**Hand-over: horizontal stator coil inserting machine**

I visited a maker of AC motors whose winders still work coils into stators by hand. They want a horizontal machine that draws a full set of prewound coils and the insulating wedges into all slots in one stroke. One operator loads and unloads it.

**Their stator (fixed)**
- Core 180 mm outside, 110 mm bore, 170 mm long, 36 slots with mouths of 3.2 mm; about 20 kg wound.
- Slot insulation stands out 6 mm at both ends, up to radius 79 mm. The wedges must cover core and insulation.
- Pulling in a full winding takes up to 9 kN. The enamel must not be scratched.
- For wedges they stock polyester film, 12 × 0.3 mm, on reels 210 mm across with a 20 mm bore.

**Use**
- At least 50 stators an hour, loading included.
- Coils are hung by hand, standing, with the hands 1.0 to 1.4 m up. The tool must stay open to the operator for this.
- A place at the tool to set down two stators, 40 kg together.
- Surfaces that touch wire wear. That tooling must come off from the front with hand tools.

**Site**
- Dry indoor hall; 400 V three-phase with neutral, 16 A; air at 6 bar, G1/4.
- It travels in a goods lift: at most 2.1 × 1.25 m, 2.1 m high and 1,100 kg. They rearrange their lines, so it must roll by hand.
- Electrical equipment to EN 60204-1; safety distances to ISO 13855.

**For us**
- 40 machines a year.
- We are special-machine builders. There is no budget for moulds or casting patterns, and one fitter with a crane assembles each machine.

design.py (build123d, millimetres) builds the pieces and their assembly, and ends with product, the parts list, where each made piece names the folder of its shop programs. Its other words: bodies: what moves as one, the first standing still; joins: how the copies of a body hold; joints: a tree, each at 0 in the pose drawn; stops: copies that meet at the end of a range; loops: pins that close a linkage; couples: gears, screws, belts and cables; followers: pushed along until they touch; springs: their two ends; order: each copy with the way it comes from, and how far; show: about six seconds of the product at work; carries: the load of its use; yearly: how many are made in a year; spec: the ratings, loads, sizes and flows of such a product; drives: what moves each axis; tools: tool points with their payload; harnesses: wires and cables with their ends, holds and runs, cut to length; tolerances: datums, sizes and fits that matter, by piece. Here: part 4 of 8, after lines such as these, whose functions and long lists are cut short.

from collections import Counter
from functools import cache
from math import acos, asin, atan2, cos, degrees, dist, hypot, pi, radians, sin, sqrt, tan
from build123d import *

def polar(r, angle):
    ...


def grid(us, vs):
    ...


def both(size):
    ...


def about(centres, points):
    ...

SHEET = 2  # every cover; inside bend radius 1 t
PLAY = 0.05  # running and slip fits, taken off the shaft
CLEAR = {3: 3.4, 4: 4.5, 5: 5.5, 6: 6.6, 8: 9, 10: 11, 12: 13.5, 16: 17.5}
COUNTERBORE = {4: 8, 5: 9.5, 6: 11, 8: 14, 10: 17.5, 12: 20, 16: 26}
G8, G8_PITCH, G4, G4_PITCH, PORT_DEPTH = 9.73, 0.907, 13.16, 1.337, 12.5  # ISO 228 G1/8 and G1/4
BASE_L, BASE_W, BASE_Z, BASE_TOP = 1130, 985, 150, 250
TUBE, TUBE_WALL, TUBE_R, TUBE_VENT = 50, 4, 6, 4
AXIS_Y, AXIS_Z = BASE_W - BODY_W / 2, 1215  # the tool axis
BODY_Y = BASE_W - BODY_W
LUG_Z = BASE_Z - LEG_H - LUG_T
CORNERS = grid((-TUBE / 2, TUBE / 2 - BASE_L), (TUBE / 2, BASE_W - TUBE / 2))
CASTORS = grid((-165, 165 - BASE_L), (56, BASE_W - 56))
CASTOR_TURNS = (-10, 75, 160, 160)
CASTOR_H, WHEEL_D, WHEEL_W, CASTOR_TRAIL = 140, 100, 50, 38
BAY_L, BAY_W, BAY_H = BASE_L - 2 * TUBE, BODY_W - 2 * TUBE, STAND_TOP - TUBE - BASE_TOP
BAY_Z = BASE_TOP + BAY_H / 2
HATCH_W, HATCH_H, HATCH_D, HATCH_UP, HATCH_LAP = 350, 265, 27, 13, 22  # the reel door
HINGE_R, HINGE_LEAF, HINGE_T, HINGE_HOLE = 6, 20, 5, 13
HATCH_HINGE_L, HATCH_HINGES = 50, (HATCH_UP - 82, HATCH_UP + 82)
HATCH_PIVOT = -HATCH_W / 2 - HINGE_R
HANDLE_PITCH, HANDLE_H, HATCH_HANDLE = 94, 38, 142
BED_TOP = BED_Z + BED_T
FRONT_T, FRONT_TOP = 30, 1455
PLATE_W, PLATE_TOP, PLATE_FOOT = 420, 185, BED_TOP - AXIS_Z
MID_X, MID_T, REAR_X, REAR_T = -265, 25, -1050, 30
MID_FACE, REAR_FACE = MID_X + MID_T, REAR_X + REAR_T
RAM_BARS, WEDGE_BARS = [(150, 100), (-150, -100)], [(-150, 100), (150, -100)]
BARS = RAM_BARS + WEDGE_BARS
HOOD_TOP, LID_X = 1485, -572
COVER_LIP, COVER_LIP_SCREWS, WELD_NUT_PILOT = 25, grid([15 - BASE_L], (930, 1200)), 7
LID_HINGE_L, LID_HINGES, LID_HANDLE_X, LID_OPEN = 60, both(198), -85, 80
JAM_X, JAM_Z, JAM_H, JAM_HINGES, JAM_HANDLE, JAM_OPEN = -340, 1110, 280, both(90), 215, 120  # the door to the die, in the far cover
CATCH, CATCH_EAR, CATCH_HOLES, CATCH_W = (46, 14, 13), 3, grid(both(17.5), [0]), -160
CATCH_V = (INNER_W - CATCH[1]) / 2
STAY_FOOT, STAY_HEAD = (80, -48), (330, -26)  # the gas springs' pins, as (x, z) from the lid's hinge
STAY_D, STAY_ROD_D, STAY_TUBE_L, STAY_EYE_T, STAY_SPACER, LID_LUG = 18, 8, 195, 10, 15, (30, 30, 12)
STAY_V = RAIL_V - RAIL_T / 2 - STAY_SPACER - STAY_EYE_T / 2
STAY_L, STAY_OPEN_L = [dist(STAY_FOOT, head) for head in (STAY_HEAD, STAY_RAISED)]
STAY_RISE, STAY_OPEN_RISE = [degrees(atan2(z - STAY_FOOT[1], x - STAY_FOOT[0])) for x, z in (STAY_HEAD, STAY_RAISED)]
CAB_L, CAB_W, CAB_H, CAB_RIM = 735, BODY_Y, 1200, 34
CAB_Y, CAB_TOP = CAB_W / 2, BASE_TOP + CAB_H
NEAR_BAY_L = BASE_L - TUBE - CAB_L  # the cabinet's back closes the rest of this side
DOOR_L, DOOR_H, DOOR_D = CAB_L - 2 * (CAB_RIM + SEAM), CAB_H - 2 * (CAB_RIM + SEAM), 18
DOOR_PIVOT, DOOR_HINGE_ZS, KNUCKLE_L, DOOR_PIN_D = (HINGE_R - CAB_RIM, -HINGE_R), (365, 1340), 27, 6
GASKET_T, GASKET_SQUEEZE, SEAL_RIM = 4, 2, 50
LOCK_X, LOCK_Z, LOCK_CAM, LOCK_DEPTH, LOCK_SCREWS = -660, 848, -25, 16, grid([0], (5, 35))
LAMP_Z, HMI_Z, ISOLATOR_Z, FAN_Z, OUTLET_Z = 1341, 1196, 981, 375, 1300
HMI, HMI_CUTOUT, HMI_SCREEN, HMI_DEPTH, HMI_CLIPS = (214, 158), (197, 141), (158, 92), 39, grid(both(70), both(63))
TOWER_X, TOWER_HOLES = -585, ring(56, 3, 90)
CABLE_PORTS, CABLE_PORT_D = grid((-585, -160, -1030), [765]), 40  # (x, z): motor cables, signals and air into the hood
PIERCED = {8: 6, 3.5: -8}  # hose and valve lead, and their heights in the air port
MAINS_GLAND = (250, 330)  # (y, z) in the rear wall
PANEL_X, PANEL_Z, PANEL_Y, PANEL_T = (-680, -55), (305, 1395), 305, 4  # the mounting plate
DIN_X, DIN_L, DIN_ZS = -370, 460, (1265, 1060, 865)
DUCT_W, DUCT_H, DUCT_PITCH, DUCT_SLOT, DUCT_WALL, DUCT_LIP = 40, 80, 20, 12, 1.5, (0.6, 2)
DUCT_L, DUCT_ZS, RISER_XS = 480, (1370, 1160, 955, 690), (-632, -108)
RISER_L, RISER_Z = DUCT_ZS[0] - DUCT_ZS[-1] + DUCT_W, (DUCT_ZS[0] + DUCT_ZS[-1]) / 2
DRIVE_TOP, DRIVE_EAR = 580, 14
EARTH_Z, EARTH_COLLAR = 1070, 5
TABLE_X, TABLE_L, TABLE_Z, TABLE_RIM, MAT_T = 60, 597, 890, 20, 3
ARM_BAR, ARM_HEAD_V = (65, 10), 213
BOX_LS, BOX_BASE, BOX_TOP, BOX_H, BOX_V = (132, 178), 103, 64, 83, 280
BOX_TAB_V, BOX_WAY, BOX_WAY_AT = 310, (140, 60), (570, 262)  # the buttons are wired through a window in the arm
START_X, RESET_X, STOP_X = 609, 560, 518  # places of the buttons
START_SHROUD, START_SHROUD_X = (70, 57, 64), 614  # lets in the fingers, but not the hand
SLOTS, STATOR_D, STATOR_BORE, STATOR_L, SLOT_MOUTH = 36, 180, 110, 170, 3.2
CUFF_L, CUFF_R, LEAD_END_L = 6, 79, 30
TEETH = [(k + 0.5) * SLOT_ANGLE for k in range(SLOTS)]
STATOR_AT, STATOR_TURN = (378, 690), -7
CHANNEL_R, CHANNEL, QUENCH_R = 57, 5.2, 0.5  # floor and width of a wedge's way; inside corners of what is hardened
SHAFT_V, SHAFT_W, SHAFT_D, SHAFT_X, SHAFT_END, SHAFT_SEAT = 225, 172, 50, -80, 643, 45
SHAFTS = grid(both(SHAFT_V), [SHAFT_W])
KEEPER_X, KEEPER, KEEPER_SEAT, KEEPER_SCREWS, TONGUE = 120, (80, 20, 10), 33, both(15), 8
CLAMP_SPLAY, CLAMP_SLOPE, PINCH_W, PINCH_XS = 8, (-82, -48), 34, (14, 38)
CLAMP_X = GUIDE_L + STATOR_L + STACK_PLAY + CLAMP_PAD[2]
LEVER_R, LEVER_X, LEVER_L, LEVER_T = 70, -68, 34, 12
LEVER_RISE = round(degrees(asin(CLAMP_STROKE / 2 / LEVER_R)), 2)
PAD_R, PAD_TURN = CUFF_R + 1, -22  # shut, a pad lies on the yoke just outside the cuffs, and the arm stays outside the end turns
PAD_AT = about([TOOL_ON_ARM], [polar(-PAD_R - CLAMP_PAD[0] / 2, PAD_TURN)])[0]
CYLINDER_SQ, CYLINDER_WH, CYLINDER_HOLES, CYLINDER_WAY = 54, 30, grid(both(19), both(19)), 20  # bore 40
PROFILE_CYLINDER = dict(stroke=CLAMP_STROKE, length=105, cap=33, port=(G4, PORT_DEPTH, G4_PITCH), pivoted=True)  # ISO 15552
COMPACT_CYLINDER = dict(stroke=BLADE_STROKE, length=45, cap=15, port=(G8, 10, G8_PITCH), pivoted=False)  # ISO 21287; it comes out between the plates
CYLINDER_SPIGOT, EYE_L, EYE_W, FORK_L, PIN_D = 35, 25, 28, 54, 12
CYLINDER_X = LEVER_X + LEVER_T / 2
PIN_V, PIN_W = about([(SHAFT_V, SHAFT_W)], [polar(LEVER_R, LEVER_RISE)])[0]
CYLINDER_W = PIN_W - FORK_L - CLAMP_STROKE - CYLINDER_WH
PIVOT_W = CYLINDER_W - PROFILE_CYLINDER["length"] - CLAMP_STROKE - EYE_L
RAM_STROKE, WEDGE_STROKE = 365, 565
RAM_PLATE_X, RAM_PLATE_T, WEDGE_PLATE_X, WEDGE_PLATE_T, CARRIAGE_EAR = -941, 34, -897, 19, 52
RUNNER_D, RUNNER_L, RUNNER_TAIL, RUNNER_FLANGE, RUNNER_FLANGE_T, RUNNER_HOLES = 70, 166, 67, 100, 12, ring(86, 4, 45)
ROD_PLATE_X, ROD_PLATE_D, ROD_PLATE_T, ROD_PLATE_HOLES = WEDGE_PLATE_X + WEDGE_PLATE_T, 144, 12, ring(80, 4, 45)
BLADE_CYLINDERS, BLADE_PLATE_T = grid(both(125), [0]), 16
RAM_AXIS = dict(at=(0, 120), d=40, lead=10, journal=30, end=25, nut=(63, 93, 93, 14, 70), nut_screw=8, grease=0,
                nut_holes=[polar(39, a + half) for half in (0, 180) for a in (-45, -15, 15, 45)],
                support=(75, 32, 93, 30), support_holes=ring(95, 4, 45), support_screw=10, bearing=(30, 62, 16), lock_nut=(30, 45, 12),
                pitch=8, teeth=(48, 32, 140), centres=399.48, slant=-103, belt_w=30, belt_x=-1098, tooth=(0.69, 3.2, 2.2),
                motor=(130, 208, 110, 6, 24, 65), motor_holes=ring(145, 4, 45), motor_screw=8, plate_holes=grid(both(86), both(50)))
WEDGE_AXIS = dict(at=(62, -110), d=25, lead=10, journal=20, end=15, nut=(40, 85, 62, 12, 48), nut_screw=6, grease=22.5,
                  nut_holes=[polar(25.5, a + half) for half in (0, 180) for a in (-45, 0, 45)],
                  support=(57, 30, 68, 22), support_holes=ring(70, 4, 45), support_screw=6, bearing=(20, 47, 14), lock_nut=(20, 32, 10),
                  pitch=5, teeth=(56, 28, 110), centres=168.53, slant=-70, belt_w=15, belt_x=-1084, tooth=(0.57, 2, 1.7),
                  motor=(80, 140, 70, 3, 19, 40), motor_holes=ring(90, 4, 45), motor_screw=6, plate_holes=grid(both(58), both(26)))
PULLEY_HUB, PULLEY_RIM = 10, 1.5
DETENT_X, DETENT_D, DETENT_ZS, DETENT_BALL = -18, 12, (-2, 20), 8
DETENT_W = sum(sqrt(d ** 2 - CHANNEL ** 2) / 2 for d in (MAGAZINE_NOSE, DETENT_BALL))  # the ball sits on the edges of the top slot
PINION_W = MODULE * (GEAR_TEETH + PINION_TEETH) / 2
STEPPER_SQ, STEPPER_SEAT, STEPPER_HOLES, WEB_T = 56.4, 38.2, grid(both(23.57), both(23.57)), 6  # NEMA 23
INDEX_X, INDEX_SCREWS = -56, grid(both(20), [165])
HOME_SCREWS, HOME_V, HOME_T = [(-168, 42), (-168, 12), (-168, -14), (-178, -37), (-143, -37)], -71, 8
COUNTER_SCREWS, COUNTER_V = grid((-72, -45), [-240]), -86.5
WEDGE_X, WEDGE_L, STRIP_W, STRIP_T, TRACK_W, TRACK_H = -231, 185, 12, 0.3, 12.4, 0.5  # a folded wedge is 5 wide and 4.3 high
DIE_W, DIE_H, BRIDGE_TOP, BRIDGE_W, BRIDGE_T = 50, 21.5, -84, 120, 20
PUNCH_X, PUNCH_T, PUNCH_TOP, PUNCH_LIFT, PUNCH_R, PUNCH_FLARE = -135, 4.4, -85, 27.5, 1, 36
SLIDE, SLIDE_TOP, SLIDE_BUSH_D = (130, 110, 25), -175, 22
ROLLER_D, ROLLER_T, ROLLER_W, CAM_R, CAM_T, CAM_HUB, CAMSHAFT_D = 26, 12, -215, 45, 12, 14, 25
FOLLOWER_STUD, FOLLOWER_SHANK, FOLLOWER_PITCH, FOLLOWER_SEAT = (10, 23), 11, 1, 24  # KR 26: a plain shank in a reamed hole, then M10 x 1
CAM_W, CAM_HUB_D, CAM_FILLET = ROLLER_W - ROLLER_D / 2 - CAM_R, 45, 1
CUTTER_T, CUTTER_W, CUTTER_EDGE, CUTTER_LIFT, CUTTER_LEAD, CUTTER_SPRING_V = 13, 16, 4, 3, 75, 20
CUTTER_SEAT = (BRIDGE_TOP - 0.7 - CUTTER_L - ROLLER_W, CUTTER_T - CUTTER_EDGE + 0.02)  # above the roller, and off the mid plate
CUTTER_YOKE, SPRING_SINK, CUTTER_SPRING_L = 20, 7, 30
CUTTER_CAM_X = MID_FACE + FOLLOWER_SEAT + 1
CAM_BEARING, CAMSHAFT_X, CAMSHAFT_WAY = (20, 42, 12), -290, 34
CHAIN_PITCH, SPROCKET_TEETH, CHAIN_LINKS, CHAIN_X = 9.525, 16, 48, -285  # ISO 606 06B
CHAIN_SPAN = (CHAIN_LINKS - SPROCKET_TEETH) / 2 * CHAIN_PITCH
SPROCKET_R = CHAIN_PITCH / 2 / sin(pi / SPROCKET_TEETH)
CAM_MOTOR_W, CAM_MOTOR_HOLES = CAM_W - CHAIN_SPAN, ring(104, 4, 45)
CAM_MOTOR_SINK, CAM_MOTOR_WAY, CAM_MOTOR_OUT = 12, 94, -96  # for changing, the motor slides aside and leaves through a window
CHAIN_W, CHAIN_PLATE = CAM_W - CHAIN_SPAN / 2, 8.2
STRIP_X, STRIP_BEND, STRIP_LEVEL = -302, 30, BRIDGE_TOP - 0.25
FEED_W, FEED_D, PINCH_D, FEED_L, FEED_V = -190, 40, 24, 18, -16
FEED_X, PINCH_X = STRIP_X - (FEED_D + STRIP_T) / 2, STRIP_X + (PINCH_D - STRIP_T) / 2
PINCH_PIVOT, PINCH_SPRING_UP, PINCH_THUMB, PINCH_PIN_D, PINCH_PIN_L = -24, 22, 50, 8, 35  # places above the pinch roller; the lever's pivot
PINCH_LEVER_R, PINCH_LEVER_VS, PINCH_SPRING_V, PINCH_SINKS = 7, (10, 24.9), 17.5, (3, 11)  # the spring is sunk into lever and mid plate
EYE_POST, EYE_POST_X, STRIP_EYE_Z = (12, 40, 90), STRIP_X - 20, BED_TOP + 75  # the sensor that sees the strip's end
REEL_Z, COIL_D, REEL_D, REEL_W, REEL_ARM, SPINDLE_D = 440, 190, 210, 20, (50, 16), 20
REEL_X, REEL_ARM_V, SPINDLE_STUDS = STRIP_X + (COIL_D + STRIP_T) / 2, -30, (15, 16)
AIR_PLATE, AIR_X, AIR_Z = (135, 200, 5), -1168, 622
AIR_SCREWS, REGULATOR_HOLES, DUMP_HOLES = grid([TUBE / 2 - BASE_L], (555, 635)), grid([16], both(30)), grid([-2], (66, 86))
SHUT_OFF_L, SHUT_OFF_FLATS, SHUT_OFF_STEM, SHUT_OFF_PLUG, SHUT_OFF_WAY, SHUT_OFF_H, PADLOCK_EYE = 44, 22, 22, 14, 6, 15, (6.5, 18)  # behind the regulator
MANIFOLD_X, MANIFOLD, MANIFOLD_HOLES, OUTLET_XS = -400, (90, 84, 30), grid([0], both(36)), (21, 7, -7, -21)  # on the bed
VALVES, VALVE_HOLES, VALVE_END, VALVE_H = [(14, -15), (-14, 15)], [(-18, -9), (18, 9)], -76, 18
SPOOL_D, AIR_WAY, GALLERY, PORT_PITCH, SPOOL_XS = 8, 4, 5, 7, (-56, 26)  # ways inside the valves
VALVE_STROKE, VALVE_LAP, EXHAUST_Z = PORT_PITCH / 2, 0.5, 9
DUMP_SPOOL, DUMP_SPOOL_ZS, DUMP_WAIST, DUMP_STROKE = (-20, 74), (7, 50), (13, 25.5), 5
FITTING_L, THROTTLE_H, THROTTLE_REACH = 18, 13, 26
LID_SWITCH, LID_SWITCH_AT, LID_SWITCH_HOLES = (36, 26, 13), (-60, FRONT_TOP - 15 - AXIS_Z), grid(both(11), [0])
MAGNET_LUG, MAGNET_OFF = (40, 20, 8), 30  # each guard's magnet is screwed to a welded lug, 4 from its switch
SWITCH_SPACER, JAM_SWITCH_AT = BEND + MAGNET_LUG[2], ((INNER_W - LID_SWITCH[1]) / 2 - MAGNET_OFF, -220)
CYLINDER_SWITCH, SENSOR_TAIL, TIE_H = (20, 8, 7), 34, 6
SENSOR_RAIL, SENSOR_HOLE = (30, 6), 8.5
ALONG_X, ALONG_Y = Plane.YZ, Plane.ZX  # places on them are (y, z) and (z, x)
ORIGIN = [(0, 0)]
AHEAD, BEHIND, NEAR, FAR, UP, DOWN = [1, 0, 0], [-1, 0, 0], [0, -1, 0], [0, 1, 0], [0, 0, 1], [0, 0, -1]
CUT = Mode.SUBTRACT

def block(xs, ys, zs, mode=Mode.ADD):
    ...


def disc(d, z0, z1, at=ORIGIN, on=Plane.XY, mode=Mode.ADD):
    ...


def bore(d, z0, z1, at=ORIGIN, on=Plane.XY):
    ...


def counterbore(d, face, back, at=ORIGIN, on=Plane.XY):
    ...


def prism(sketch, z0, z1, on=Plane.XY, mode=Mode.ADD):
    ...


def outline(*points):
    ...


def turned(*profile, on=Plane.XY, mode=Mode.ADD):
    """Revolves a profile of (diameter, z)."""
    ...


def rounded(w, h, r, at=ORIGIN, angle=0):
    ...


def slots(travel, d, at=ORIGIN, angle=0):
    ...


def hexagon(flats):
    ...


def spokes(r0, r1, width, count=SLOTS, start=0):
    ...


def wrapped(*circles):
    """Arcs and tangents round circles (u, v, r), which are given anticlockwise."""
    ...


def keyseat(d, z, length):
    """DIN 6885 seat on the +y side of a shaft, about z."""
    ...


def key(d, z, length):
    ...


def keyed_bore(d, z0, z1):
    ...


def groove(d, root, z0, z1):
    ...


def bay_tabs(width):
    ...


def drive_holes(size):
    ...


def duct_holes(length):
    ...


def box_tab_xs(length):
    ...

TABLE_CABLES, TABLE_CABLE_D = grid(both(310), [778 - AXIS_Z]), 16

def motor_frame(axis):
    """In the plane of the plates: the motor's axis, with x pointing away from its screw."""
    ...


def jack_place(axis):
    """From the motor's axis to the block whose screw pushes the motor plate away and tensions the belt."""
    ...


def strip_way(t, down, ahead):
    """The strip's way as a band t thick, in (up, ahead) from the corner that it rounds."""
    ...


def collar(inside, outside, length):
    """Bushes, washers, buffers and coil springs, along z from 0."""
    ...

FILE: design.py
def make_fan_rotor():
    with BuildPart() as rotor:
        disc(42, -21.9, -2)
        bore(8.1, -22, -5.9)
        with Locations(*[Rot(0, 0, 360 * k / 7) * Pos(36, 0, -11.5) * Rot(40, 0, 0) for k in range(7)]):
            Box(38, 22, 1.5)
    return rotor.part


def make_tower_pole():
    with BuildPart() as pole:
        turned((0, 0), (74, 0), (74, 5), (44, 8), (26, 22), (20, 24), (20, 230), (28, 230), (28, 250), (62, 260), (62, 290), (0, 290))
        bore(CLEAR[4], 0, 10, TOWER_HOLES)
        bore(COUNTERBORE[4], 4, 12, TOWER_HOLES)
    return pole.part


def make_tower_lamps():
    with BuildPart() as lamps:
        disc(60, 290, 408)
        fillet(lamps.edges().sort_by(Axis.Z)[-1], 4)
        for z in (329, 368):
            groove(60, 57, z, z + 2)
    return lamps.part


def make_cable_gland():
    with BuildPart() as gland:
        turned((0, -10), (25, -10), (25, 0), (30, 0), (30, 22), (22, 30), (0, 30))
        prism(hexagon(33), 0, 6)
        bore(12.6, -10, 30)
    return gland.part


@cache
def make_grommet(membrane=False):
    with BuildPart() as grommet:
        d = CABLE_PORT_D
        turned((d - 6, -2), (d + 8, -2), (d + 8, 0), (d, 0), (d, SHEET), (d + 8, SHEET), (d + 8, SHEET + 2), (d - 6, SHEET + 2))
        if membrane:
            disc(d - 6, -2, SHEET + 2)
            for line, up in PIERCED.items():
                bore(line, -2, SHEET + 2, [(0, up)])
    return grommet.part


def make_cable_sleeve():
    with BuildPart() as sleeve:
        d = TABLE_CABLE_D
        turned((d - 6, -FRONT_T), (d, -FRONT_T), (d, 0), (d + 4, 0), (d + 4, 1.5), (d - 3, 1.5), (d - 6, 0))
    return sleeve.part


@cache
def make_din_rail():
    with BuildPart() as rail:  # EN 60715, 35 x 7.5
        half = [(13.5, 0), (13.5, 6.5), (17.5, 6.5), (17.5, 7.5), (12.5, 7.5), (12.5, 1)]
        prism(outline(*half, *[(-u, v) for u, v in half[::-1]]), -DIN_L / 2, DIN_L / 2, ALONG_X)
        bore(CLEAR[4], 0, 1, grid(both(DIN_L / 2 - 10), [0]))
    return rail.part


@cache
def make_rail_device(width, height, depth):
    """z = 0 is the mounting plate; the terminals lie on the shoulders."""
    with BuildPart() as device:
        block(both(width / 2), both(height / 2), (3, 7.5 + 0.7 * depth))
        block(both(width / 2), both(0.3 * height), (3, 7.5 + depth))
        block(both(width), both(17), (3, 7.5), CUT)
        block(both(width), both(17.6), (6.4, 7.5), CUT)
    return device.part


@cache
def make_drive(size):
    with BuildPart() as drive:
        width, height, depth = size
        block(both(width / 2), both(height / 2), (0, 4))
        block(both(width / 2), both(height / 2 - DRIVE_EAR), (0, depth))
        with Locations((0, 0, 0.15 * depth + 4)):
            with GridLocations(8, 1, int(width / 8) - 1, 1):
                Box(4, height, 0.3 * depth - 8, mode=CUT)  # heat sink
        prism(rounded(14, height / 4, 1, grid([0], both(height / 6))), depth, depth + 10)  # terminals
        bore(CLEAR[5], 0, 4, drive_holes(size))
    return drive.part


@cache
def make_duct(length, side=0):
    """A riser has its fingers broken out on one side, where the cross ducts join it."""
    with BuildPart() as duct:
        block(both(length / 2), both(DUCT_W / 2), (0, DUCT_H))
        block(both(length), both(DUCT_W / 2 - DUCT_WALL), (2, DUCT_H - DUCT_LIP[1]), CUT)
        block(both(length), both(DUCT_W / 2 - DUCT_WALL - DUCT_LIP[0]), (2, DUCT_H), CUT)
        with Locations((0, 0, DUCT_H)):
            with GridLocations(DUCT_PITCH, 1, length // DUCT_PITCH - 1, 1):
                Box(DUCT_SLOT, DUCT_W, 2 * (DUCT_H - 8), mode=CUT)
        for z in DUCT_ZS if side else ():
            block([z - RISER_Z + half for half in both(1.5 * DUCT_PITCH)], (0, side * DUCT_W), (8, DUCT_H), CUT)
        bore(CLEAR[4], 0, 2, duct_holes(length))
    return duct.part


@cache
def make_duct_cover(length):
    """Its barbs snap under the lips of the duct's fingers."""
    with BuildPart() as cover:
        barb, lip, top = DUCT_W / 2 - DUCT_WALL, DUCT_H - DUCT_LIP[1], DUCT_H + DUCT_WALL
        leg = barb - DUCT_LIP[0]
        half = [(DUCT_W / 2, top), (DUCT_W / 2, DUCT_H), (leg, DUCT_H), (leg, lip), (barb, lip), (leg, lip - 2), (leg - 1, lip - 2), (leg - 1, DUCT_H)]
        prism(outline(*half, *[(-u, v) for u, v in half[::-1]]), -length / 2, length / 2, ALONG_X)
    return cover.part


@cache
def make_tie_mount():
    with BuildPart() as mount:
        prism(rounded(20, 20, 2), 0, 2)
        block(both(5), both(4), (0, TIE_H))
        block(both(3), both(4), (2, TIE_H - 2), CUT)
    return mount.part


@cache
def make_earth_stud():
    """The ring terminal lies between its collar and its nut."""
    with BuildPart() as stud:
        turned((0, 0), (14, 0), (14, EARTH_COLLAR), (6, EARTH_COLLAR), (6, 16), (0, 16))
        prism(hexagon(10), EARTH_COLLAR + 1.2, EARTH_COLLAR + 6.2)
    return stud.part


@cache
def make_lid_switch():
    with BuildPart() as switch:
        prism(rounded(*LID_SWITCH[:2], 2), 0, LID_SWITCH[2])
        bore(CLEAR[4], 0, LID_SWITCH[2], LID_SWITCH_HOLES)
    return switch.part


@cache
def make_lid_magnet():
    with BuildPart() as magnet:
        prism(rounded(*LID_SWITCH[:2], 2), 0, LID_SWITCH[2])
        bore(CLEAR[4], 0, LID_SWITCH[2], LID_SWITCH_HOLES)
    return magnet.part


@cache
def make_cylinder_switch():
    with BuildPart() as switch:
        prism(rounded(*CYLINDER_SWITCH[:2], 1), 0, CYLINDER_SWITCH[2])
        bore(CLEAR[3], 0, CYLINDER_SWITCH[2])
    return switch.part


@cache
def make_sensor():
    """M8 x 1; its front nut seats on z = 0 and it looks to +z."""
    with BuildPart() as sensor:
        disc(8, -SENSOR_TAIL, 6.5)
        prism(hexagon(13), 0, 3)
    return sensor.part


# ======== Bought units: air
REGULATOR_PORTS = [Plane((-34, 0, 30), z_dir=BEHIND), Plane((6, 0, 30), z_dir=AHEAD)]
SHUT_OFF_PORT = Plane((SHUT_OFF_L, 0, 0), z_dir=AHEAD)
DUMP_PORTS = [Plane((4, 76, 13), z_dir=AHEAD), Plane((-20, 94, 13), z_dir=FAR)]
MANIFOLD_PORT = Plane((-MANIFOLD[0] / 2, 0, MANIFOLD[2] / 2), z_dir=BEHIND)

def make_air_unit():
    """Filter regulator; its bracket lies on z = 0, and the air runs along x."""
    with BuildPart() as unit:
        bowl_axis = Plane((-14, 0, 30), z_dir=(0, 1, 0))
        block((-34, 24), both(38), (0, 2))
        block((-34, 6), both(20), (0, 50))
        turned((0, -88), (10, -88), (10, -80), (34, -72), (36, -20), (28, 20), (28, 48), (0, 48), on=bowl_axis)
        bore(CLEAR[5], 0, 2, REGULATOR_HOLES)
        bore(G8, 42, 50, [(-14, 0)])
        bore(2, 30, 42, [(-11, 0)])  # the gauge reads the outlet
        bore(28, -70, -22, on=bowl_axis)
        for side, port in zip(both(1), REGULATOR_PORTS):  # down into the bowl and up again
            bore(G4, -PORT_DEPTH, 0, on=port)
            bore(8, -PORT_DEPTH - 6, 0, on=port)
            bore(GALLERY, -22, 0, on=Plane(bowl_axis.origin + (3.8 * side, 0, 0), z_dir=FAR))
    return unit.part


def make_air_gauge():
    with BuildPart() as gauge:
        turned((0, 43), (G8, 43), (G8, 50), (12, 50), (12, 54), (32, 54), (32, 68), (28, 68), (28, 66), (0, 66), on=Plane((-14, 0, 0)))
    return gauge.part


def make_shut_off_valve():
    """It is screwed into the regulator's outlet; the air runs along x, and its vent faces -y."""
    with BuildPart() as valve:
        stem, (eye, reach) = [(SHUT_OFF_STEM, 0)], PADLOCK_EYE
        disc(G4, -8, 0, on=ALONG_X)
        prism(hexagon(SHUT_OFF_FLATS), 0, SHUT_OFF_L, ALONG_X)
        disc(SHUT_OFF_PLUG + 4, 0, SHUT_OFF_H, stem)
        prism(slots(reach, 12, [(SHUT_OFF_STEM, -reach / 2)], 90), SHUT_OFF_H - 2, SHUT_OFF_H)
        bore(eye, SHUT_OFF_H - 2, SHUT_OFF_H, [(SHUT_OFF_STEM, -reach)])
        bore(SHUT_OFF_WAY, -8, SHUT_OFF_L, on=ALONG_X)
        bore(G4, -PORT_DEPTH, 0, on=SHUT_OFF_PORT)
        bore(SHUT_OFF_PLUG, -SHUT_OFF_PLUG / 2, SHUT_OFF_H, stem)
        bore(AIR_WAY, -SHUT_OFF_FLATS, 0, [(0, SHUT_OFF_STEM)], ALONG_Y)
    return valve.part


def make_shut_off_lever():
    """Turned down, it shuts the inlet and vents the machine, and a padlock goes through both eyes."""
    with BuildPart() as lever:
        (eye, reach), top = PADLOCK_EYE, SHUT_OFF_H + 3
        disc(SHUT_OFF_PLUG - PLAY, (PLAY - SHUT_OFF_PLUG) / 2, top)
        prism(wrapped((0, 0, 9), (2 * reach, 0, 5)), SHUT_OFF_H + PLAY, top)
        bore(eye, SHUT_OFF_H, top, [(reach, 0)])
        bore(SHUT_OFF_WAY, -SHUT_OFF_PLUG, SHUT_OFF_PLUG, on=ALONG_X)
        bore(AIR_WAY, 0, SHUT_OFF_PLUG, on=ALONG_Y)
    return lever.part


def make_dump_valve():
    with BuildPart() as valve:
        block((-34, 4), (58, 94), (0, 26))
        block((-32, -8), (60, 86), (26, 66))  # coil and lead
        block((-26, -14), (86, 94), (40, 62))
        block((-34, -8), (94, 116), (34, 66))  # pilot cap
        bore(CLEAR[4], 0, 26, DUMP_HOLES)
        bore(SPOOL_D, DUMP_SPOOL_ZS[0] - DUMP_STROKE, DUMP_SPOOL_ZS[1], [DUMP_SPOOL])
        for port, z in zip(DUMP_PORTS, (9.5, 16.5)):
            bore(G4, -PORT_DEPTH, 0, on=port)
            bore(GALLERY, 0, PORT_DEPTH, on=Plane((*DUMP_SPOOL, z), z_dir=port.z_dir))
        bore(3, 0, 20, on=Plane((*DUMP_SPOOL, 23), z_dir=NEAR))  # exhaust
    return valve.part


def spool(ends, waists, on):
    with BuildPart() as part:
        disc(SPOOL_D - PLAY, *ends, on=on)
        for z0, z1 in waists:
            turned((SPOOL_D / 2, z0), (SPOOL_D, z0), (SPOOL_D, z1), (SPOOL_D / 2, z1), on=on, mode=CUT)
    return part.part


def make_dump_spool():
    """Without current it shuts the inlet and vents the machine."""
    return spool(DUMP_SPOOL_ZS, [DUMP_WAIST], Plane((*DUMP_SPOOL, 0)))


def make_manifold():
    """Each valve has its two outlets on both sides; the inlet is at -x, the silencers at +x."""
    with BuildPart() as manifold:
        length, width, height = MANIFOLD
        inlet, supply, exhaust = PORT_DEPTH - length / 2, 22, EXHAUST_Z
        block(both(length / 2), both(width / 2), (0, height))
        for side in both(1):
            bore(6, side * (width / 2 - 14), side * width / 2, grid([height / 2], OUTLET_XS), ALONG_Y)
        bore(G4, -length / 2, PORT_DEPTH - length / 2, [(0, height / 2)], ALONG_X)
        bore(AIR_WAY, -width / 2, width / 2, grid([height / 2], OUTLET_XS), ALONG_Y)
        block((inlet, inlet + GALLERY), both(3), (height / 2 - 3, supply + 3), CUT)
        bore(GALLERY, inlet, OUTLET_XS[0], [(0, supply)], ALONG_X)
        for u, v in VALVES:
            disc(16, length / 2, length / 2 + 20, [(v, exhaust)], ALONG_X)
            bore(GALLERY, inlet, length / 2 + 20, [(v, exhaust)], ALONG_X)
            bore(AIR_WAY, 0, 1.2 * v, [(supply, u)], ALONG_Y)
            for k, z in enumerate((exhaust, height / 2, supply, height / 2, exhaust), -2):
                bore(AIR_WAY - 0.5, z, height, [(u + k * PORT_PITCH, v)])
        bore(CLEAR[4], 0, height, MANIFOLD_HOLES)
        bore(3, height - 9, height, about(VALVES, VALVE_HOLES))
    return manifold.part


@cache
def make_valve():
    with BuildPart() as valve:
        block((-42, 35), both(13.5), (0, VALVE_H))
        block((VALVE_END, -42), both(11), (0, 28))  # both coils
        bore(CLEAR[3], 0, VALVE_H, VALVE_HOLES)
        bore(SPOOL_D, SPOOL_XS[0] - VALVE_STROKE, SPOOL_XS[1] + VALVE_STROKE, [(0, VALVE_H / 2)], ALONG_X)
        bore(AIR_WAY, 0, VALVE_H / 2, [(k * PORT_PITCH, 0) for k in range(-2, 3)])
    return valve.part


def make_valve_spool():
    """Without current it is centred: it shuts the supply and vents both ends of the cylinders. Each coil draws it one way."""
    land = AIR_WAY / 2 + VALVE_LAP
    waists = [sorted((side * land, side * (2 * PORT_PITCH + VALVE_STROKE - land))) for side in both(1)]
    return spool(SPOOL_XS, waists, Plane((0, 0, VALVE_H / 2), z_dir=AHEAD))


@cache
def make_fitting():
    with BuildPart() as fitting:
        turned((0, -8), (G4, -8), (G4, 0), (14, 0), (14, FITTING_L), (0, FITTING_L))
        prism(hexagon(17), 0, 7)
        turned((0, -8), (6, -8), (6, 2), (8, 2), (8, FITTING_L), (0, FITTING_L), mode=CUT)
    return fitting.part


def make_throttle(d, body):
    """An elbow with a needle; the hose leaves along x."""
    with BuildPart() as throttle:
        turned((0, -8), (d, -8), (d, 0), (body, 0), (body, 22), (6, 22), (6, 27), (11, 27), (11, 32), (0, 32))
        disc(12, 0, THROTTLE_REACH, [(0, THROTTLE_H)], ALONG_X)
        bore(6, 0, THROTTLE_REACH, [(0, THROTTLE_H)], ALONG_X)
        bore(7, -8, THROTTLE_H + 4)
    return throttle.part


def cylinder_ports(kind):
    return [Plane((-CYLINDER_SQ / 2, 0, z), DOWN, BEHIND) for z in (-kind["cap"] / 2, kind["cap"] / 2 - kind["length"] - kind["stroke"])]


def switch_seats(kind):
    """On both flanks, over the piston at each end of its stroke."""
    inset = max(kind["length"] / 2, kind["cap"] + CYLINDER_SWITCH[0] / 2 + 1)
    return [Plane((0, side * (CYLINDER_SQ - 3) / 2, z), UP, (0, side, 0)) for side in both(1) for z in (-inset, inset - kind["length"] - kind["stroke"])]


def make_cylinder(kind):
    """Bore 40: the front face is z = 0, the ports face -x."""
    with BuildPart() as body:
        length, cap, (port_d, port_depth, _) = kind["length"] + kind["stroke"], kind["cap"], kind["port"]
        prism(rounded(CYLINDER_SQ - 3, CYLINDER_SQ - 3, 7), -length, 0)
        for z in (-cap, -length):
            prism(rounded(CYLINDER_SQ, CYLINDER_SQ, 5), z, z + cap)
        if kind["pivoted"]:
            disc(CYLINDER_SPIGOT - PLAY, -length - 4, 21)
        for port in cylinder_ports(kind):
            bore(port_d, -port_depth, 0, on=port)
        bore(5, cap / 2 - length, -cap / 2, [(port_depth - CYLINDER_SQ / 2, 0)])  # from each port into its chamber
        for seat in switch_seats(kind):
            bore(3, -4.5, 0, on=seat)  # slot nuts
        bore(40, cap - length, -cap)
        bore(16.1, -cap, 21)
        bore(6, -16, 0, CYLINDER_HOLES)
        if kind["pivoted"]:
            prism(rounded(CYLINDER_SQ, CYLINDER_SQ, 5), -length - 9, -length)
            prism(slots(EYE_L - 12, 24, [(0, -length - EYE_L / 2 - 6)], 90), 0.1 - EYE_W / 2, EYE_W / 2 - 0.1, ALONG_X)
            bore(PIN_D, -EYE_W, EYE_W, [(0, -length - EYE_L)], ALONG_X)
    return body.part


def make_piston_rod(kind):
    """Drawn run out."""
    with BuildPart() as rod:
        shoulder = CYLINDER_WH + kind["stroke"]
        disc(39.9, kind["cap"] - kind["length"], -kind["cap"])
        disc(16, -kind["cap"], shoulder)
        disc(12, shoulder, shoulder + 24)
        if kind["pivoted"]:
            pin = shoulder + FORK_L
            prism(hexagon(19), shoulder, shoulder + 6)
            block(both(12), both(12), (shoulder + 6, pin + 14))
            block(both(LEVER_T / 2 + 0.1), both(12), (pin - 26, pin + 14), CUT)
            bore(PIN_D, -12, 12, [(0, pin)], ALONG_X)
    return rod.part


# ======== Bought units: motors, screws and belts
def servo_sockets(axis):
    """Power and encoder."""
    square, length = axis["motor"][:2]
    return [Plane((-square / 2 - 2, 0, z - length), UP, BEHIND) for z in (60, 18)]


def make_servo_case(axis):
    with BuildPart() as case:
        square, length, spigot, proud, d, _ = axis["motor"]
        prism(rounded(square, square, 0.3 * square), 35 - length, 0)
        bore(COUNTERBORE[axis["motor_screw"]] + 2, -length, -12, axis["motor_holes"])
        prism(rounded(square, square, 8), -12, 0)
        disc(0.7 * square, -length, 0)  # encoder
        disc(spigot - PLAY, 0, proud)
        for socket in servo_sockets(axis):
            disc(0.2 * square, -square / 4, 0, on=socket)
        bore(CLEAR[axis["motor_screw"]], -12, 0, axis["motor_holes"])
        bore(d + 0.1, -length / 2, proud)
    return case.part


def make_servo_shaft(axis):
    with BuildPart() as shaft:
        _, length, _, _, d, reach = axis["motor"]
        disc(d, -length / 2, reach)
        key(d, 0.68 * reach, 0.55 * reach)
    return shaft.part


@cache
def make_stepper_case(length):
    with BuildPart() as case:
        prism(rounded(STEPPER_SQ, STEPPER_SQ, 4), -length, 0)
        prism(rounded(20, 20, 4, grid(both(STEPPER_SQ / 2), both(STEPPER_SQ / 2))), -length, -5, mode=CUT)
        disc(38.1, 0, 1.6)
        bore(5.1, -5, 0, STEPPER_HOLES)
        bore(8.1, -40, 2)
    return case.part


@cache
def make_stepper_shaft():
    with BuildPart() as shaft:
        disc(7.98, -40, 21)
        block(both(4), (3.5, 4), (6, 21), CUT)
    return shaft.part


def make_cam_motor_case():
    with BuildPart() as case:
        prism(rounded(90, 90, 6), -68, 0)
        disc(88, -200, 0)
        disc(34 - PLAY, 0, 5)
        bore(6, -16, 0, CAM_MOTOR_HOLES)
        bore(15.1, -40, 5)
    return case.part


def make_cam_motor_shaft():
    with BuildPart() as shaft:
        disc(14.98, -40, 38)
        key(15, 26, 18)
    return shaft.part


def shoulder_x(axis):
    """Where a ball screw's thread begins."""
    return REAR_FACE + axis["support"][3] + 2


def lock_nut_x(axis):
    return REAR_FACE - axis["support"][1] - 2


def pulley_half(axis):
    return axis["belt_w"] / 2 + 1 + PULLEY_RIM


def make_ball_screw(axis):
    with BuildPart() as screw:
        start = shoulder_x(axis)
        belt = axis["belt_x"] - start
        disc(axis["d"], 0, MID_X - start)
        disc(axis["journal"], belt + pulley_half(axis) + PULLEY_HUB, MID_X - start + axis["bearing"][2])
        disc(axis["end"], belt - pulley_half(axis), 0)
        keyseat(axis["end"], belt + 3, axis["belt_w"] + 2)
    return screw.part


def grease_port(axis):
    _, _, rim, t, _ = axis["nut"]
    return Plane(Rot(0, 0, axis["grease"]) * Pos(rim / 2, 0, -t / 2) * Rot(0, 90, 0))


def make_ball_nut(axis):
    """DIN 69051: the flange seats on z = 0."""
    with BuildPart() as nut:
        body, length, rim, t, flats = axis["nut"]
        disc(rim, -t, 0)
        block(both(rim), both(flats / 2), (-t, 0), Mode.INTERSECT)
        disc(body - PLAY, 0, length - t)
        bore(axis["d"] + 0.2, -t, length)
        bore(CLEAR[axis["nut_screw"]], -t, 0, axis["nut_holes"])
        bore(6, -8, 0, on=grease_port(axis))
    return nut.part


def make_support_housing(axis):
    with BuildPart() as housing:
        pilot, depth, square, t = axis["support"]
        prism(rounded(square, square, 8), 0, t)
        disc(pilot - PLAY, -depth, 0)
        bore(1.4 * axis["journal"] + 3.1, -depth, t)
        counterbore(axis["support_screw"], t, 0, axis["support_holes"])
    return housing.part


def make_support_inner(axis):
    return collar(axis["journal"], 1.4 * axis["journal"] + 3, shoulder_x(axis) - lock_nut_x(axis))


def pitch_radii(axis):
    return [teeth * axis["pitch"] / (2 * pi) for teeth in axis["teeth"][:2]]


def belt_place(axis, s):
    """The place s along the pitch line's lower half, from behind the screw's pulley, with x pointing outward."""
    big, small = pitch_radii(axis)
    lean = asin((big - small) / axis["centres"])
    wrap, run = big * (pi / 2 + lean), axis["centres"] * cos(lean)
    if s < wrap + run:
        return Rot(0, 0, 180 + degrees(min(s, wrap) / big)) * Pos(big, max(s - wrap, 0))
    return Pos(axis["centres"], 0) * Rot(0, 0, 270 + degrees(lean + (s - wrap - run) / small)) * Pos(small, 0)


def make_belt(axis):
    """The screw's axis is the origin; the motor lies at +x."""
    land, depth, back = axis["tooth"]
    big, small = [r - land for r in pitch_radii(axis)]
    tooth = outline((0.5 - land, -0.3 * axis["pitch"]), (0.5 - land, 0.3 * axis["pitch"]), (0.5 - land - depth, 0.15 * axis["pitch"]), (0.5 - land - depth, -0.15 * axis["pitch"]))
    outside, inside = [wrapped((0, 0, big + t), (axis["centres"], 0, small + t)) for t in (back, 0)]
    with BuildPart() as belt:
        with BuildSketch():
            with Locations(*[belt_place(axis, (k + 0.5) * axis["pitch"]) for k in range(axis["teeth"][2] // 2)]):
                add(tooth)
            mirror(about=Plane.XZ)
            add(outside - inside)
        extrude(amount=axis["belt_w"] / 2, both=True)
    return belt.part


def pulley_hub(axis, driving):
    """Bore and hub diameter."""
    d = axis["motor"][4] if driving else axis["end"]
    return d, d + 20


def make_pulley(axis, driving):
    """Only the motor's pulley has flanges: the slack belt is hooked over it, then slid onto the screw's."""
    with BuildPart() as pulley:
        land, depth, _ = axis["tooth"]
        r, half, (d, hub) = pitch_radii(axis)[driving] - land, pulley_half(axis), pulley_hub(axis, driving)
        with BuildSketch():
            Circle(r)
            with PolarLocations(r, axis["teeth"][driving], 180 / axis["teeth"][driving]):
                SlotOverall(2 * depth + 0.4, 0.66 * axis["pitch"], mode=CUT)
        extrude(amount=half, both=True)
        for side in both(1) if driving else ():
            disc(2 * r + 8, side * (half - PULLEY_RIM), side * half)
        disc(hub, half, half + PULLEY_HUB)
        keyed_bore(d, -half, half + PULLEY_HUB)
        bore(6, 0, hub, [(0, half + PULLEY_HUB / 2)], ALONG_X)
    return pulley.part


@cache
def make_sprocket():
    with BuildPart() as sprocket:
        gap = wrapped((0, 0, 3.3), (6, 0, 5.3))
        with BuildSketch():
            Circle(SPROCKET_R + 2)
            with PolarLocations(SPROCKET_R, SPROCKET_TEETH):
                add(gap, mode=CUT)
        extrude(amount=2.65, both=True)
        disc(35, -2.65, 19)
        keyed_bore(15, -3, 19)
        bore(6, 0, 18, [(0, 12)], ALONG_X)
    return sprocket.part


def make_chain():
    """The camshaft's axis is the origin; the motor lies below."""
    with BuildPart() as chain:
        upper = [polar(SPROCKET_R, 360 * k / SPROCKET_TEETH) for k in range(SPROCKET_TEETH // 2 + 1)]
        runs = grid(both(SPROCKET_R), [-CHAIN_PITCH * k for k in range(1, (CHAIN_LINKS - SPROCKET_TEETH) // 2)])
        outside, inside = [slots(CHAIN_SPAN, 2 * SPROCKET_R + h, [(0, -CHAIN_SPAN / 2)], 90) for h in (CHAIN_PLATE, -CHAIN_PLATE)]
        disc(6.35, -3, 3, upper + runs + [(u, -CHAIN_SPAN - v) for u, v in upper])
        for side in both(1):
            prism(outside - inside, side * 2.86, side * 5.4)  # the plates
    return chain.part


@cache
def make_cam_follower():
    with BuildPart() as follower:  # its ring rolls on needles
        d, length = FOLLOWER_STUD
        turned((0, -length), (d, -length), (d, 0), (16, 0), (16, 1), (ROLLER_D, 1), (ROLLER_D, 1 + ROLLER_T), (0, 1 + ROLLER_T))
        prism(hexagon(5), ROLLER_T - 3, ROLLER_T + 1, mode=CUT)
    return follower.part


def make_pinch_roller():
    with BuildPart() as roller:
        disc(PINCH_D, -FEED_L / 2, FEED_L / 2)
        disc(13, -9.9, 9.9)
        bore(PINCH_PIN_D + PLAY, -10, 10)
    return roller.part


# ======== What the machine works on
def make_strip_reel():
    with BuildPart() as reel:
        disc(REEL_D, -REEL_W / 2, REEL_W / 2)
        groove(REEL_D, COIL_D, -STRIP_W / 2 - 0.5, STRIP_W / 2 + 0.5)
        bore(SPINDLE_D, -REEL_W, REEL_W)
    return reel.part


def make_wedge_strip():
    with BuildPart() as strip:
        prism(strip_way(STRIP_T, AXIS_Z + STRIP_LEVEL - REEL_Z, WEDGE_X - STRIP_X), -STRIP_W / 2, STRIP_W / 2, ALONG_Y)
    return strip.part


def make_stator_core():
    with BuildPart() as core:
        slot = wrapped((CHANNEL_R + 2, 0, 3), (71, 0, 3.8))
        with BuildSketch():
            Circle(STATOR_D / 2)
            Circle(STATOR_BORE / 2, mode=CUT)
            with PolarLocations(0, SLOTS):
                add(slot, mode=CUT)
            with PolarLocations(STATOR_BORE / 2 + 1, SLOTS):
                Rectangle(4, SLOT_MOUTH, mode=CUT)
            with PolarLocations(STATOR_D / 2, 12, 15):
                Rectangle(3, 8, mode=CUT)  # cleat grooves
        extrude(amount=STATOR_L / 2, both=True)
    return core.part


@cache
def make_slot_cuffs():
    with BuildPart() as cuffs:
        disc(2 * CHANNEL_R + 8, 0, CUFF_L)
        prism(spokes(CHANNEL_R + 2, CUFF_R, 7.5), 0, CUFF_L)
        bore(2 * CHANNEL_R, 0, CUFF_L)
    return cuffs.part


def coil_group(r, rise, thick, tall, start, arc):
    with BuildSketch() as section:
        with Locations((r, rise)):
            Ellipse(thick, tall)
    revolve(Plane.XZ.rotated((0, 0, start)) * section.sketch, revolution_arc=arc)


def make_end_turns():
    """Two layers of coil groups on a ring of slot exits."""
    with BuildPart() as turns:
        turned((116, 0), (146, 0), (148, 9), (114, 9))
        for k in range(6):
            coil_group(71, 13, 10, 11, 60 * k - 10, 42)
        for k in range(3):
            coil_group(55, 18, 11, 14, 120 * k + 20, 80)
    return turns.part


def make_lead_end_turns():
    """The loops at the lead end, with the joints of the coil groups laid over them."""
    with BuildPart() as turns:
        turned((116, 0), (146, 0), (168, 12), (168, LEAD_END_L), (112, LEAD_END_L))
        fillet(turns.edges().group_by(Axis.Z)[-1], 10)
        coil_group(92, 18, 16, 8, 45, 80)
    return turns.part


def make_stator_leads():
    with BuildPart() as leads:
        prism(wrapped((-68, -70, 8), (-66, 40, 8), (-88, 42, 4)), 0, 12)
    return leads.part


# ======== Places
FLIP, BACK, RADIAL = Rot(180, 0, 0), Rot(0, 180, 0), Rot(0, 90, 0)
SIGNS = {"near": -1, "far": 1}


def facing(point, out, along):
    return Plane(tuple(point), tuple(along), tuple(out)).location


def hood(x, v, z):
    return [x, AXIS_Y + v, z]


def front(y, z, x=0):
    """Facing the operator."""
    return Pos(x, y, z) * Plane.YZ.location


def near(x, z, y=0):
    """Facing the cabinet door's side."""
    return Pos(x, y, z) * Plane.XZ.location


def axial(x, v=0, w=0, turn=0):
    return front(AXIS_Y + v, AXIS_Z + w, x) * Rot(0, 0, turn)


def level(z, x=0, v=0):
    return Pos(x, AXIS_Y + v, z)


def over(place, points=ORIGIN, z=0):
    return [place * Pos(u, v, z) for u, v in points]


def under(place, points=ORIGIN, z=0):
    return [seat * FLIP for seat in over(place, points, z)]


def on_each(places, points=ORIGIN, z=0, side=over):
    return [seat for place in places for seat in side(place, points, z)]


def standing(x, y, z0, z1):
    return Pos(x, y, (z0 + z1) / 2) * Rot(0, -90, 0) * Pos(0, 0, -TUBE / 2)


LUGS = [Pos(x, y, LUG_Z) * Rot(0, 0, 180 * (y > TUBE)) for x, y in CORNERS]
CASTOR_SEATS = over(Pos(0, 0, CASTOR_H), CASTORS)
FORKS = [seat * Rot(0, 0, turn) for seat, turn in zip(CASTOR_SEATS, CASTOR_TURNS)]
FRONT_BAY, REAR_BAY = front(AXIS_Y, BAY_Z), front(AXIS_Y, BAY_Z, -BASE_L) * BACK
NEAR_BAY, FAR_BAY = near(-CAB_L - NEAR_BAY_L / 2, BAY_Z, BODY_Y), near(-BASE_L / 2, BAY_Z, BASE_W) * BACK
BAY_CORNERS = on_each([FRONT_BAY, REAR_BAY], bay_tabs(BAY_W)) + over(NEAR_BAY, bay_tabs(NEAR_BAY_L)) + over(FAR_BAY, bay_tabs(BAY_L))
HATCH = FRONT_BAY * Pos(0, HATCH_UP, HATCH_D)
HATCH_PINS = over(FRONT_BAY, grid([HATCH_PIVOT], HATCH_HINGES), HINGE_R)
LID_PINS = over(level(HOOD_TOP, LID_X), grid([0], LID_HINGES), HINGE_R)
HATCH_FIXED, HATCH_LEAVES = [pin * Rot(0, 0, 180) for pin in HATCH_PINS], [pin * Rot(0, -90, 0) for pin in HATCH_PINS]
JAM_DOOR = near(JAM_X, JAM_Z, BASE_W) * FLIP
JAM_PINS = over(JAM_DOOR, grid([0], JAM_HINGES), HINGE_R)
LID_FIXED, JAM_FIXED = [[pin * Rot(0, 0, 180) for pin in pins] for pins in (LID_PINS, JAM_PINS)]
STAYS = [level(HOOD_TOP + HINGE_R + STAY_FOOT[1], LID_X + STAY_FOOT[0], v) * Rot(0, -STAY_RISE, 0) for v in both(STAY_V)]
STAY_FEET, STAY_HEADS = [[stay * Pos(x, side * (STAY_EYE_T / 2 + gap)) * Rot(90 * side, 0, 0) for side, stay in zip(both(1), STAYS)] for x, gap in ((0, STAY_SPACER), (STAY_L, 0))]
LID_LUGS = [level(HOOD_TOP + HINGE_R + STAY_HEAD[1], LID_X + STAY_HEAD[0], v) for v in both(STAY_V + (STAY_EYE_T + LID_LUG[2]) / 2)]
HANDLES = [place * Rot(0, 0, 90) for place in (HATCH * Pos(HATCH_HANDLE, 0), level(HOOD_TOP, LID_HANDLE_X), JAM_DOOR * Pos(JAM_HANDLE, 0))]
NEAR_SIDE, FAR_SIDE, REAR_SIDE = near(0, 0, BODY_Y), near(0, 0, BASE_W), front(AXIS_Y, 0, -BASE_L)
AIR, AIR_PORT = near(AIR_X, AIR_Z, BODY_Y - AIR_PLATE[2]), near(*CABLE_PORTS[2], BODY_Y + SHEET)
SHUT_OFF = AIR * Pos(REGULATOR_PORTS[1].origin)

CABINET, PANEL = Pos(0, 0, BASE_TOP), near(0, 0, PANEL_Y)
DOOR = near(-CAB_L / 2, BASE_TOP + CAB_H / 2) * FLIP
DOOR_HINGES = [Pos(*DOOR_PIVOT, z) for z in DOOR_HINGE_ZS]
LOCK = near(LOCK_X, LOCK_Z + LOCK_CAM)
TONGUE_Z = -DOOR_D - GASKET_T - SHEET
LAMP, TOUCH_PANEL, ISOLATOR, FAN = [front(CAB_Y, z) for z in (LAMP_Z, HMI_Z, ISOLATOR_Z, FAN_Z)]
PANEL_CLIPS = [TOUCH_PANEL * Pos(u, v, -HMI_DEPTH) * Rot(0, 0, 180 * (v < 0)) for u, v in HMI_CLIPS]
OUTLET, GLAND = front(CAB_Y, OUTLET_Z, -CAB_L) * BACK, front(*MAINS_GLAND, -CAB_L) * BACK
TOWER = Pos(TOWER_X, CAB_Y, CAB_TOP)

TRAY = level(TABLE_Z, TABLE_X)
ARM_BAR_Z = TABLE_Z - ARM_BAR[1]
BOX_TABS = [(x, side * BOX_TAB_V) for side, length in zip(both(1), BOX_LS) for x in box_tab_xs(length)]
STARTS, RESETS, STOPS = [over(level(TABLE_Z + BOX_H), grid([x], vs)) for x, vs in ((START_X, both(BOX_V)), (RESET_X, both(BOX_V)), (STOP_X, [BOX_V]))]
START_SHROUDS = under(level(TABLE_Z + BOX_H), grid([START_SHROUD_X], both(BOX_V)), START_SHROUD[2])
STATOR = Pos(*STATOR_AT, TABLE_Z + SHEET + MAT_T + STATOR_D / 2) * Rot(0, 0, STATOR_TURN) * Rot(90, 0, 0)
STATOR_ENDS = [STATOR * turn * Pos(0, 0, STATOR_L / 2) for turn in (Rot(0, 0, 0), BACK)]

TOOTH_PLACES = [axial(0, turn=angle) for angle in TEETH]
SLEEVES = over(axial(0), SHAFTS)
KEEPERS = [level(AXIS_Z + w + KEEPER_SEAT, KEEPER_X, v) for v, w in SHAFTS]
LEVERS = [axial(0, side * SHAFT_V, SHAFT_W, side * (LEVER_RISE - 90)) for side in both(1)]
ARMS = [axial(CLAMP_X, side * SHAFT_V, SHAFT_W, side * CLAMP_SPLAY) for side in both(1)]
PADS = [arm * Pos(-side * PAD_AT[0], PAD_AT[1]) * Rot(0, 0, 90 + side * (90 - PAD_TURN)) * FLIP for side, arm in zip(both(1), ARMS)]
CLAMP_CYLINDERS = [level(AXIS_Z + CYLINDER_W, CYLINDER_X, v) for v in both(PIN_V)]
STUDS, CLEVISES = under(axial(-FRONT_T), grid(both(PIN_V), [PIVOT_W])), over(axial(CYLINDER_X), grid(both(PIN_V), [PIN_W]))
BLADE_DRIVES = [axial(MID_FACE, *at) * turn for at, turn in zip(BLADE_CYLINDERS, (FLIP, BACK))]
RUNNERS = over(axial(RAM_PLATE_X), RAM_BARS) + under(axial(WEDGE_PLATE_X - RUNNER_FLANGE_T), WEDGE_BARS)
RUNNER_ENDS = [runner * face for runner in RUNNERS for face in (Pos(0, 0, -RUNNER_TAIL), Pos(0, 0, RUNNER_L - RUNNER_TAIL) * FLIP)]
JACKS = [axial(REAR_X) * motor_frame(axis) * jack_place(axis) * FLIP for axis in (RAM_AXIS, WEDGE_AXIS)]
RAM_NUT, WEDGE_NUT = axial(RAM_PLATE_X, *RAM_AXIS["at"]), axial(ROD_PLATE_X, *WEDGE_AXIS["at"]) * FLIP
NIPPLES = on_each(KEEPERS, z=KEEPER[2]) + [RAM_NUT * grease_port(RAM_AXIS).location, WEDGE_NUT * grease_port(WEDGE_AXIS).location]
SENSOR_RAILS = [near(REAR_X, AXIS_Z + w, AXIS_Y + PLATE_W / 2 + SENSOR_RAIL[1]) for w in both(BARS[0][1])]
SENSORS = [*over(SENSOR_RAILS[0], grid((160, 160 + WEDGE_STROKE), [0])), *over(SENSOR_RAILS[1], grid((125, 125 + RAM_STROKE), [0])),
           axial(INDEX_X, HOME_V), axial(PUNCH_X, COUNTER_V, CAM_W) * RADIAL]

BRIDGE, PUNCH_SLIDE = level(AXIS_Z + BRIDGE_TOP, PUNCH_X), level(AXIS_Z + SLIDE_TOP, PUNCH_X)
CAMS = [axial(x, 0, CAM_W) for x in (PUNCH_X - CAM_T / 2, CUTTER_CAM_X)]
CAM_BEARINGS = [axial(x, 0, CAM_W) for x in (-FRONT_T, MID_FACE - CAM_BEARING[2])]
CUTTER = axial(MID_FACE + CUTTER_SEAT[1], 0, ROLLER_W + CUTTER_SEAT[0])
CUTTER_SPRINGS = [level(AXIS_Z + ROLLER_W + SPRING_SINK, MID_FACE + CUTTER_T / 2, v) for v in both(CUTTER_SPRING_V)]
SPROCKETS = over(axial(CHAIN_X), grid([0], (CAM_W, CAM_MOTOR_W)))
CAM_MOTOR = axial(MID_FACE - CAM_MOTOR_SINK, 0, CAM_MOTOR_W) * BACK
INDEXER, FEEDER = axial(INDEX_X, 0, PINION_W), level(AXIS_Z + FEED_W, FEED_X, FEED_V) * ALONG_Y.location
PINCH = level(AXIS_Z + FEED_W, PINCH_X) * ALONG_Y.location

PINCH_PIN, PINCH_SEAT = PINCH * Pos(PINCH_PIVOT, 0, FEED_V + WEB_T), axial(PINCH_X + PINCH_LEVER_R - PINCH_SINKS[0], PINCH_SPRING_V, FEED_W + PINCH_SPRING_UP)
REEL, STRIP = level(REEL_Z, REEL_X) * ALONG_Y.location, level(AXIS_Z + STRIP_LEVEL, STRIP_X)
STRIP_EYE, DETENT = front(AXIS_Y, STRIP_EYE_Z, EYE_POST_X + EYE_POST[0] / 2), level(AXIS_Z + DETENT_W, DETENT_X)
INTERLOCKS = [axial(-FRONT_T - SWITCH_SPACER, *at, turn) * BACK for at, turn in ((LID_SWITCH_AT, 0), (JAM_SWITCH_AT, -90))]
MAGNETS, JAM_CATCH = on_each(INTERLOCKS, [(0, MAGNET_OFF)]), axial(-FRONT_T, CATCH_V, CATCH_W, -90) * BACK
VALVE_BASE = level(BED_TOP, MANIFOLD_X)
VALVE_SEATS = over(VALVE_BASE, VALVES, MANIFOLD[2])
FITTINGS = [SHUT_OFF * SHUT_OFF_PORT.location, *[AIR * port.location for port in DUMP_PORTS], VALVE_BASE * MANIFOLD_PORT.location]
THROTTLES = {name: [facing(seat.position, Plane(seat).z_dir, DOWN) for cylinder in places for seat in [cylinder * port.location for port in cylinder_ports(kind)]]
             for name, places, kind in (("Blade", BLADE_DRIVES, COMPACT_CYLINDER), ("Clamp", CLAMP_CYLINDERS, PROFILE_CYLINDER))}
CYLINDER_SWITCHES = [BLADE_DRIVES[0] * seat.location for seat in switch_seats(COMPACT_CYLINDER)[:2]] + [
    cylinder * seat.location for cylinder, seat in zip(CLAMP_CYLINDERS, switch_seats(PROFILE_CYLINDER)[::-2])]
WELD_NUTS = under(NEAR_SIDE, COVER_LIP_SCREWS, -2 * SHEET) + over(FAR_SIDE, COVER_LIP_SCREWS, 2 * SHEET)
EARTH_STUDS = [level(BED_TOP, -500, -200), *under(front(0, EARTH_Z, -SHEET), grid((250, 110), [0])), near(-190, EARTH_Z, SHEET) * FLIP]
EDGE_X, EDGE_V, TRUNK_X, TRUNK_V, TABLE_TIE_X = MID_X + MID_T / 2, PLATE_W / 2, CABLE_PORTS[1][0], -265, 520
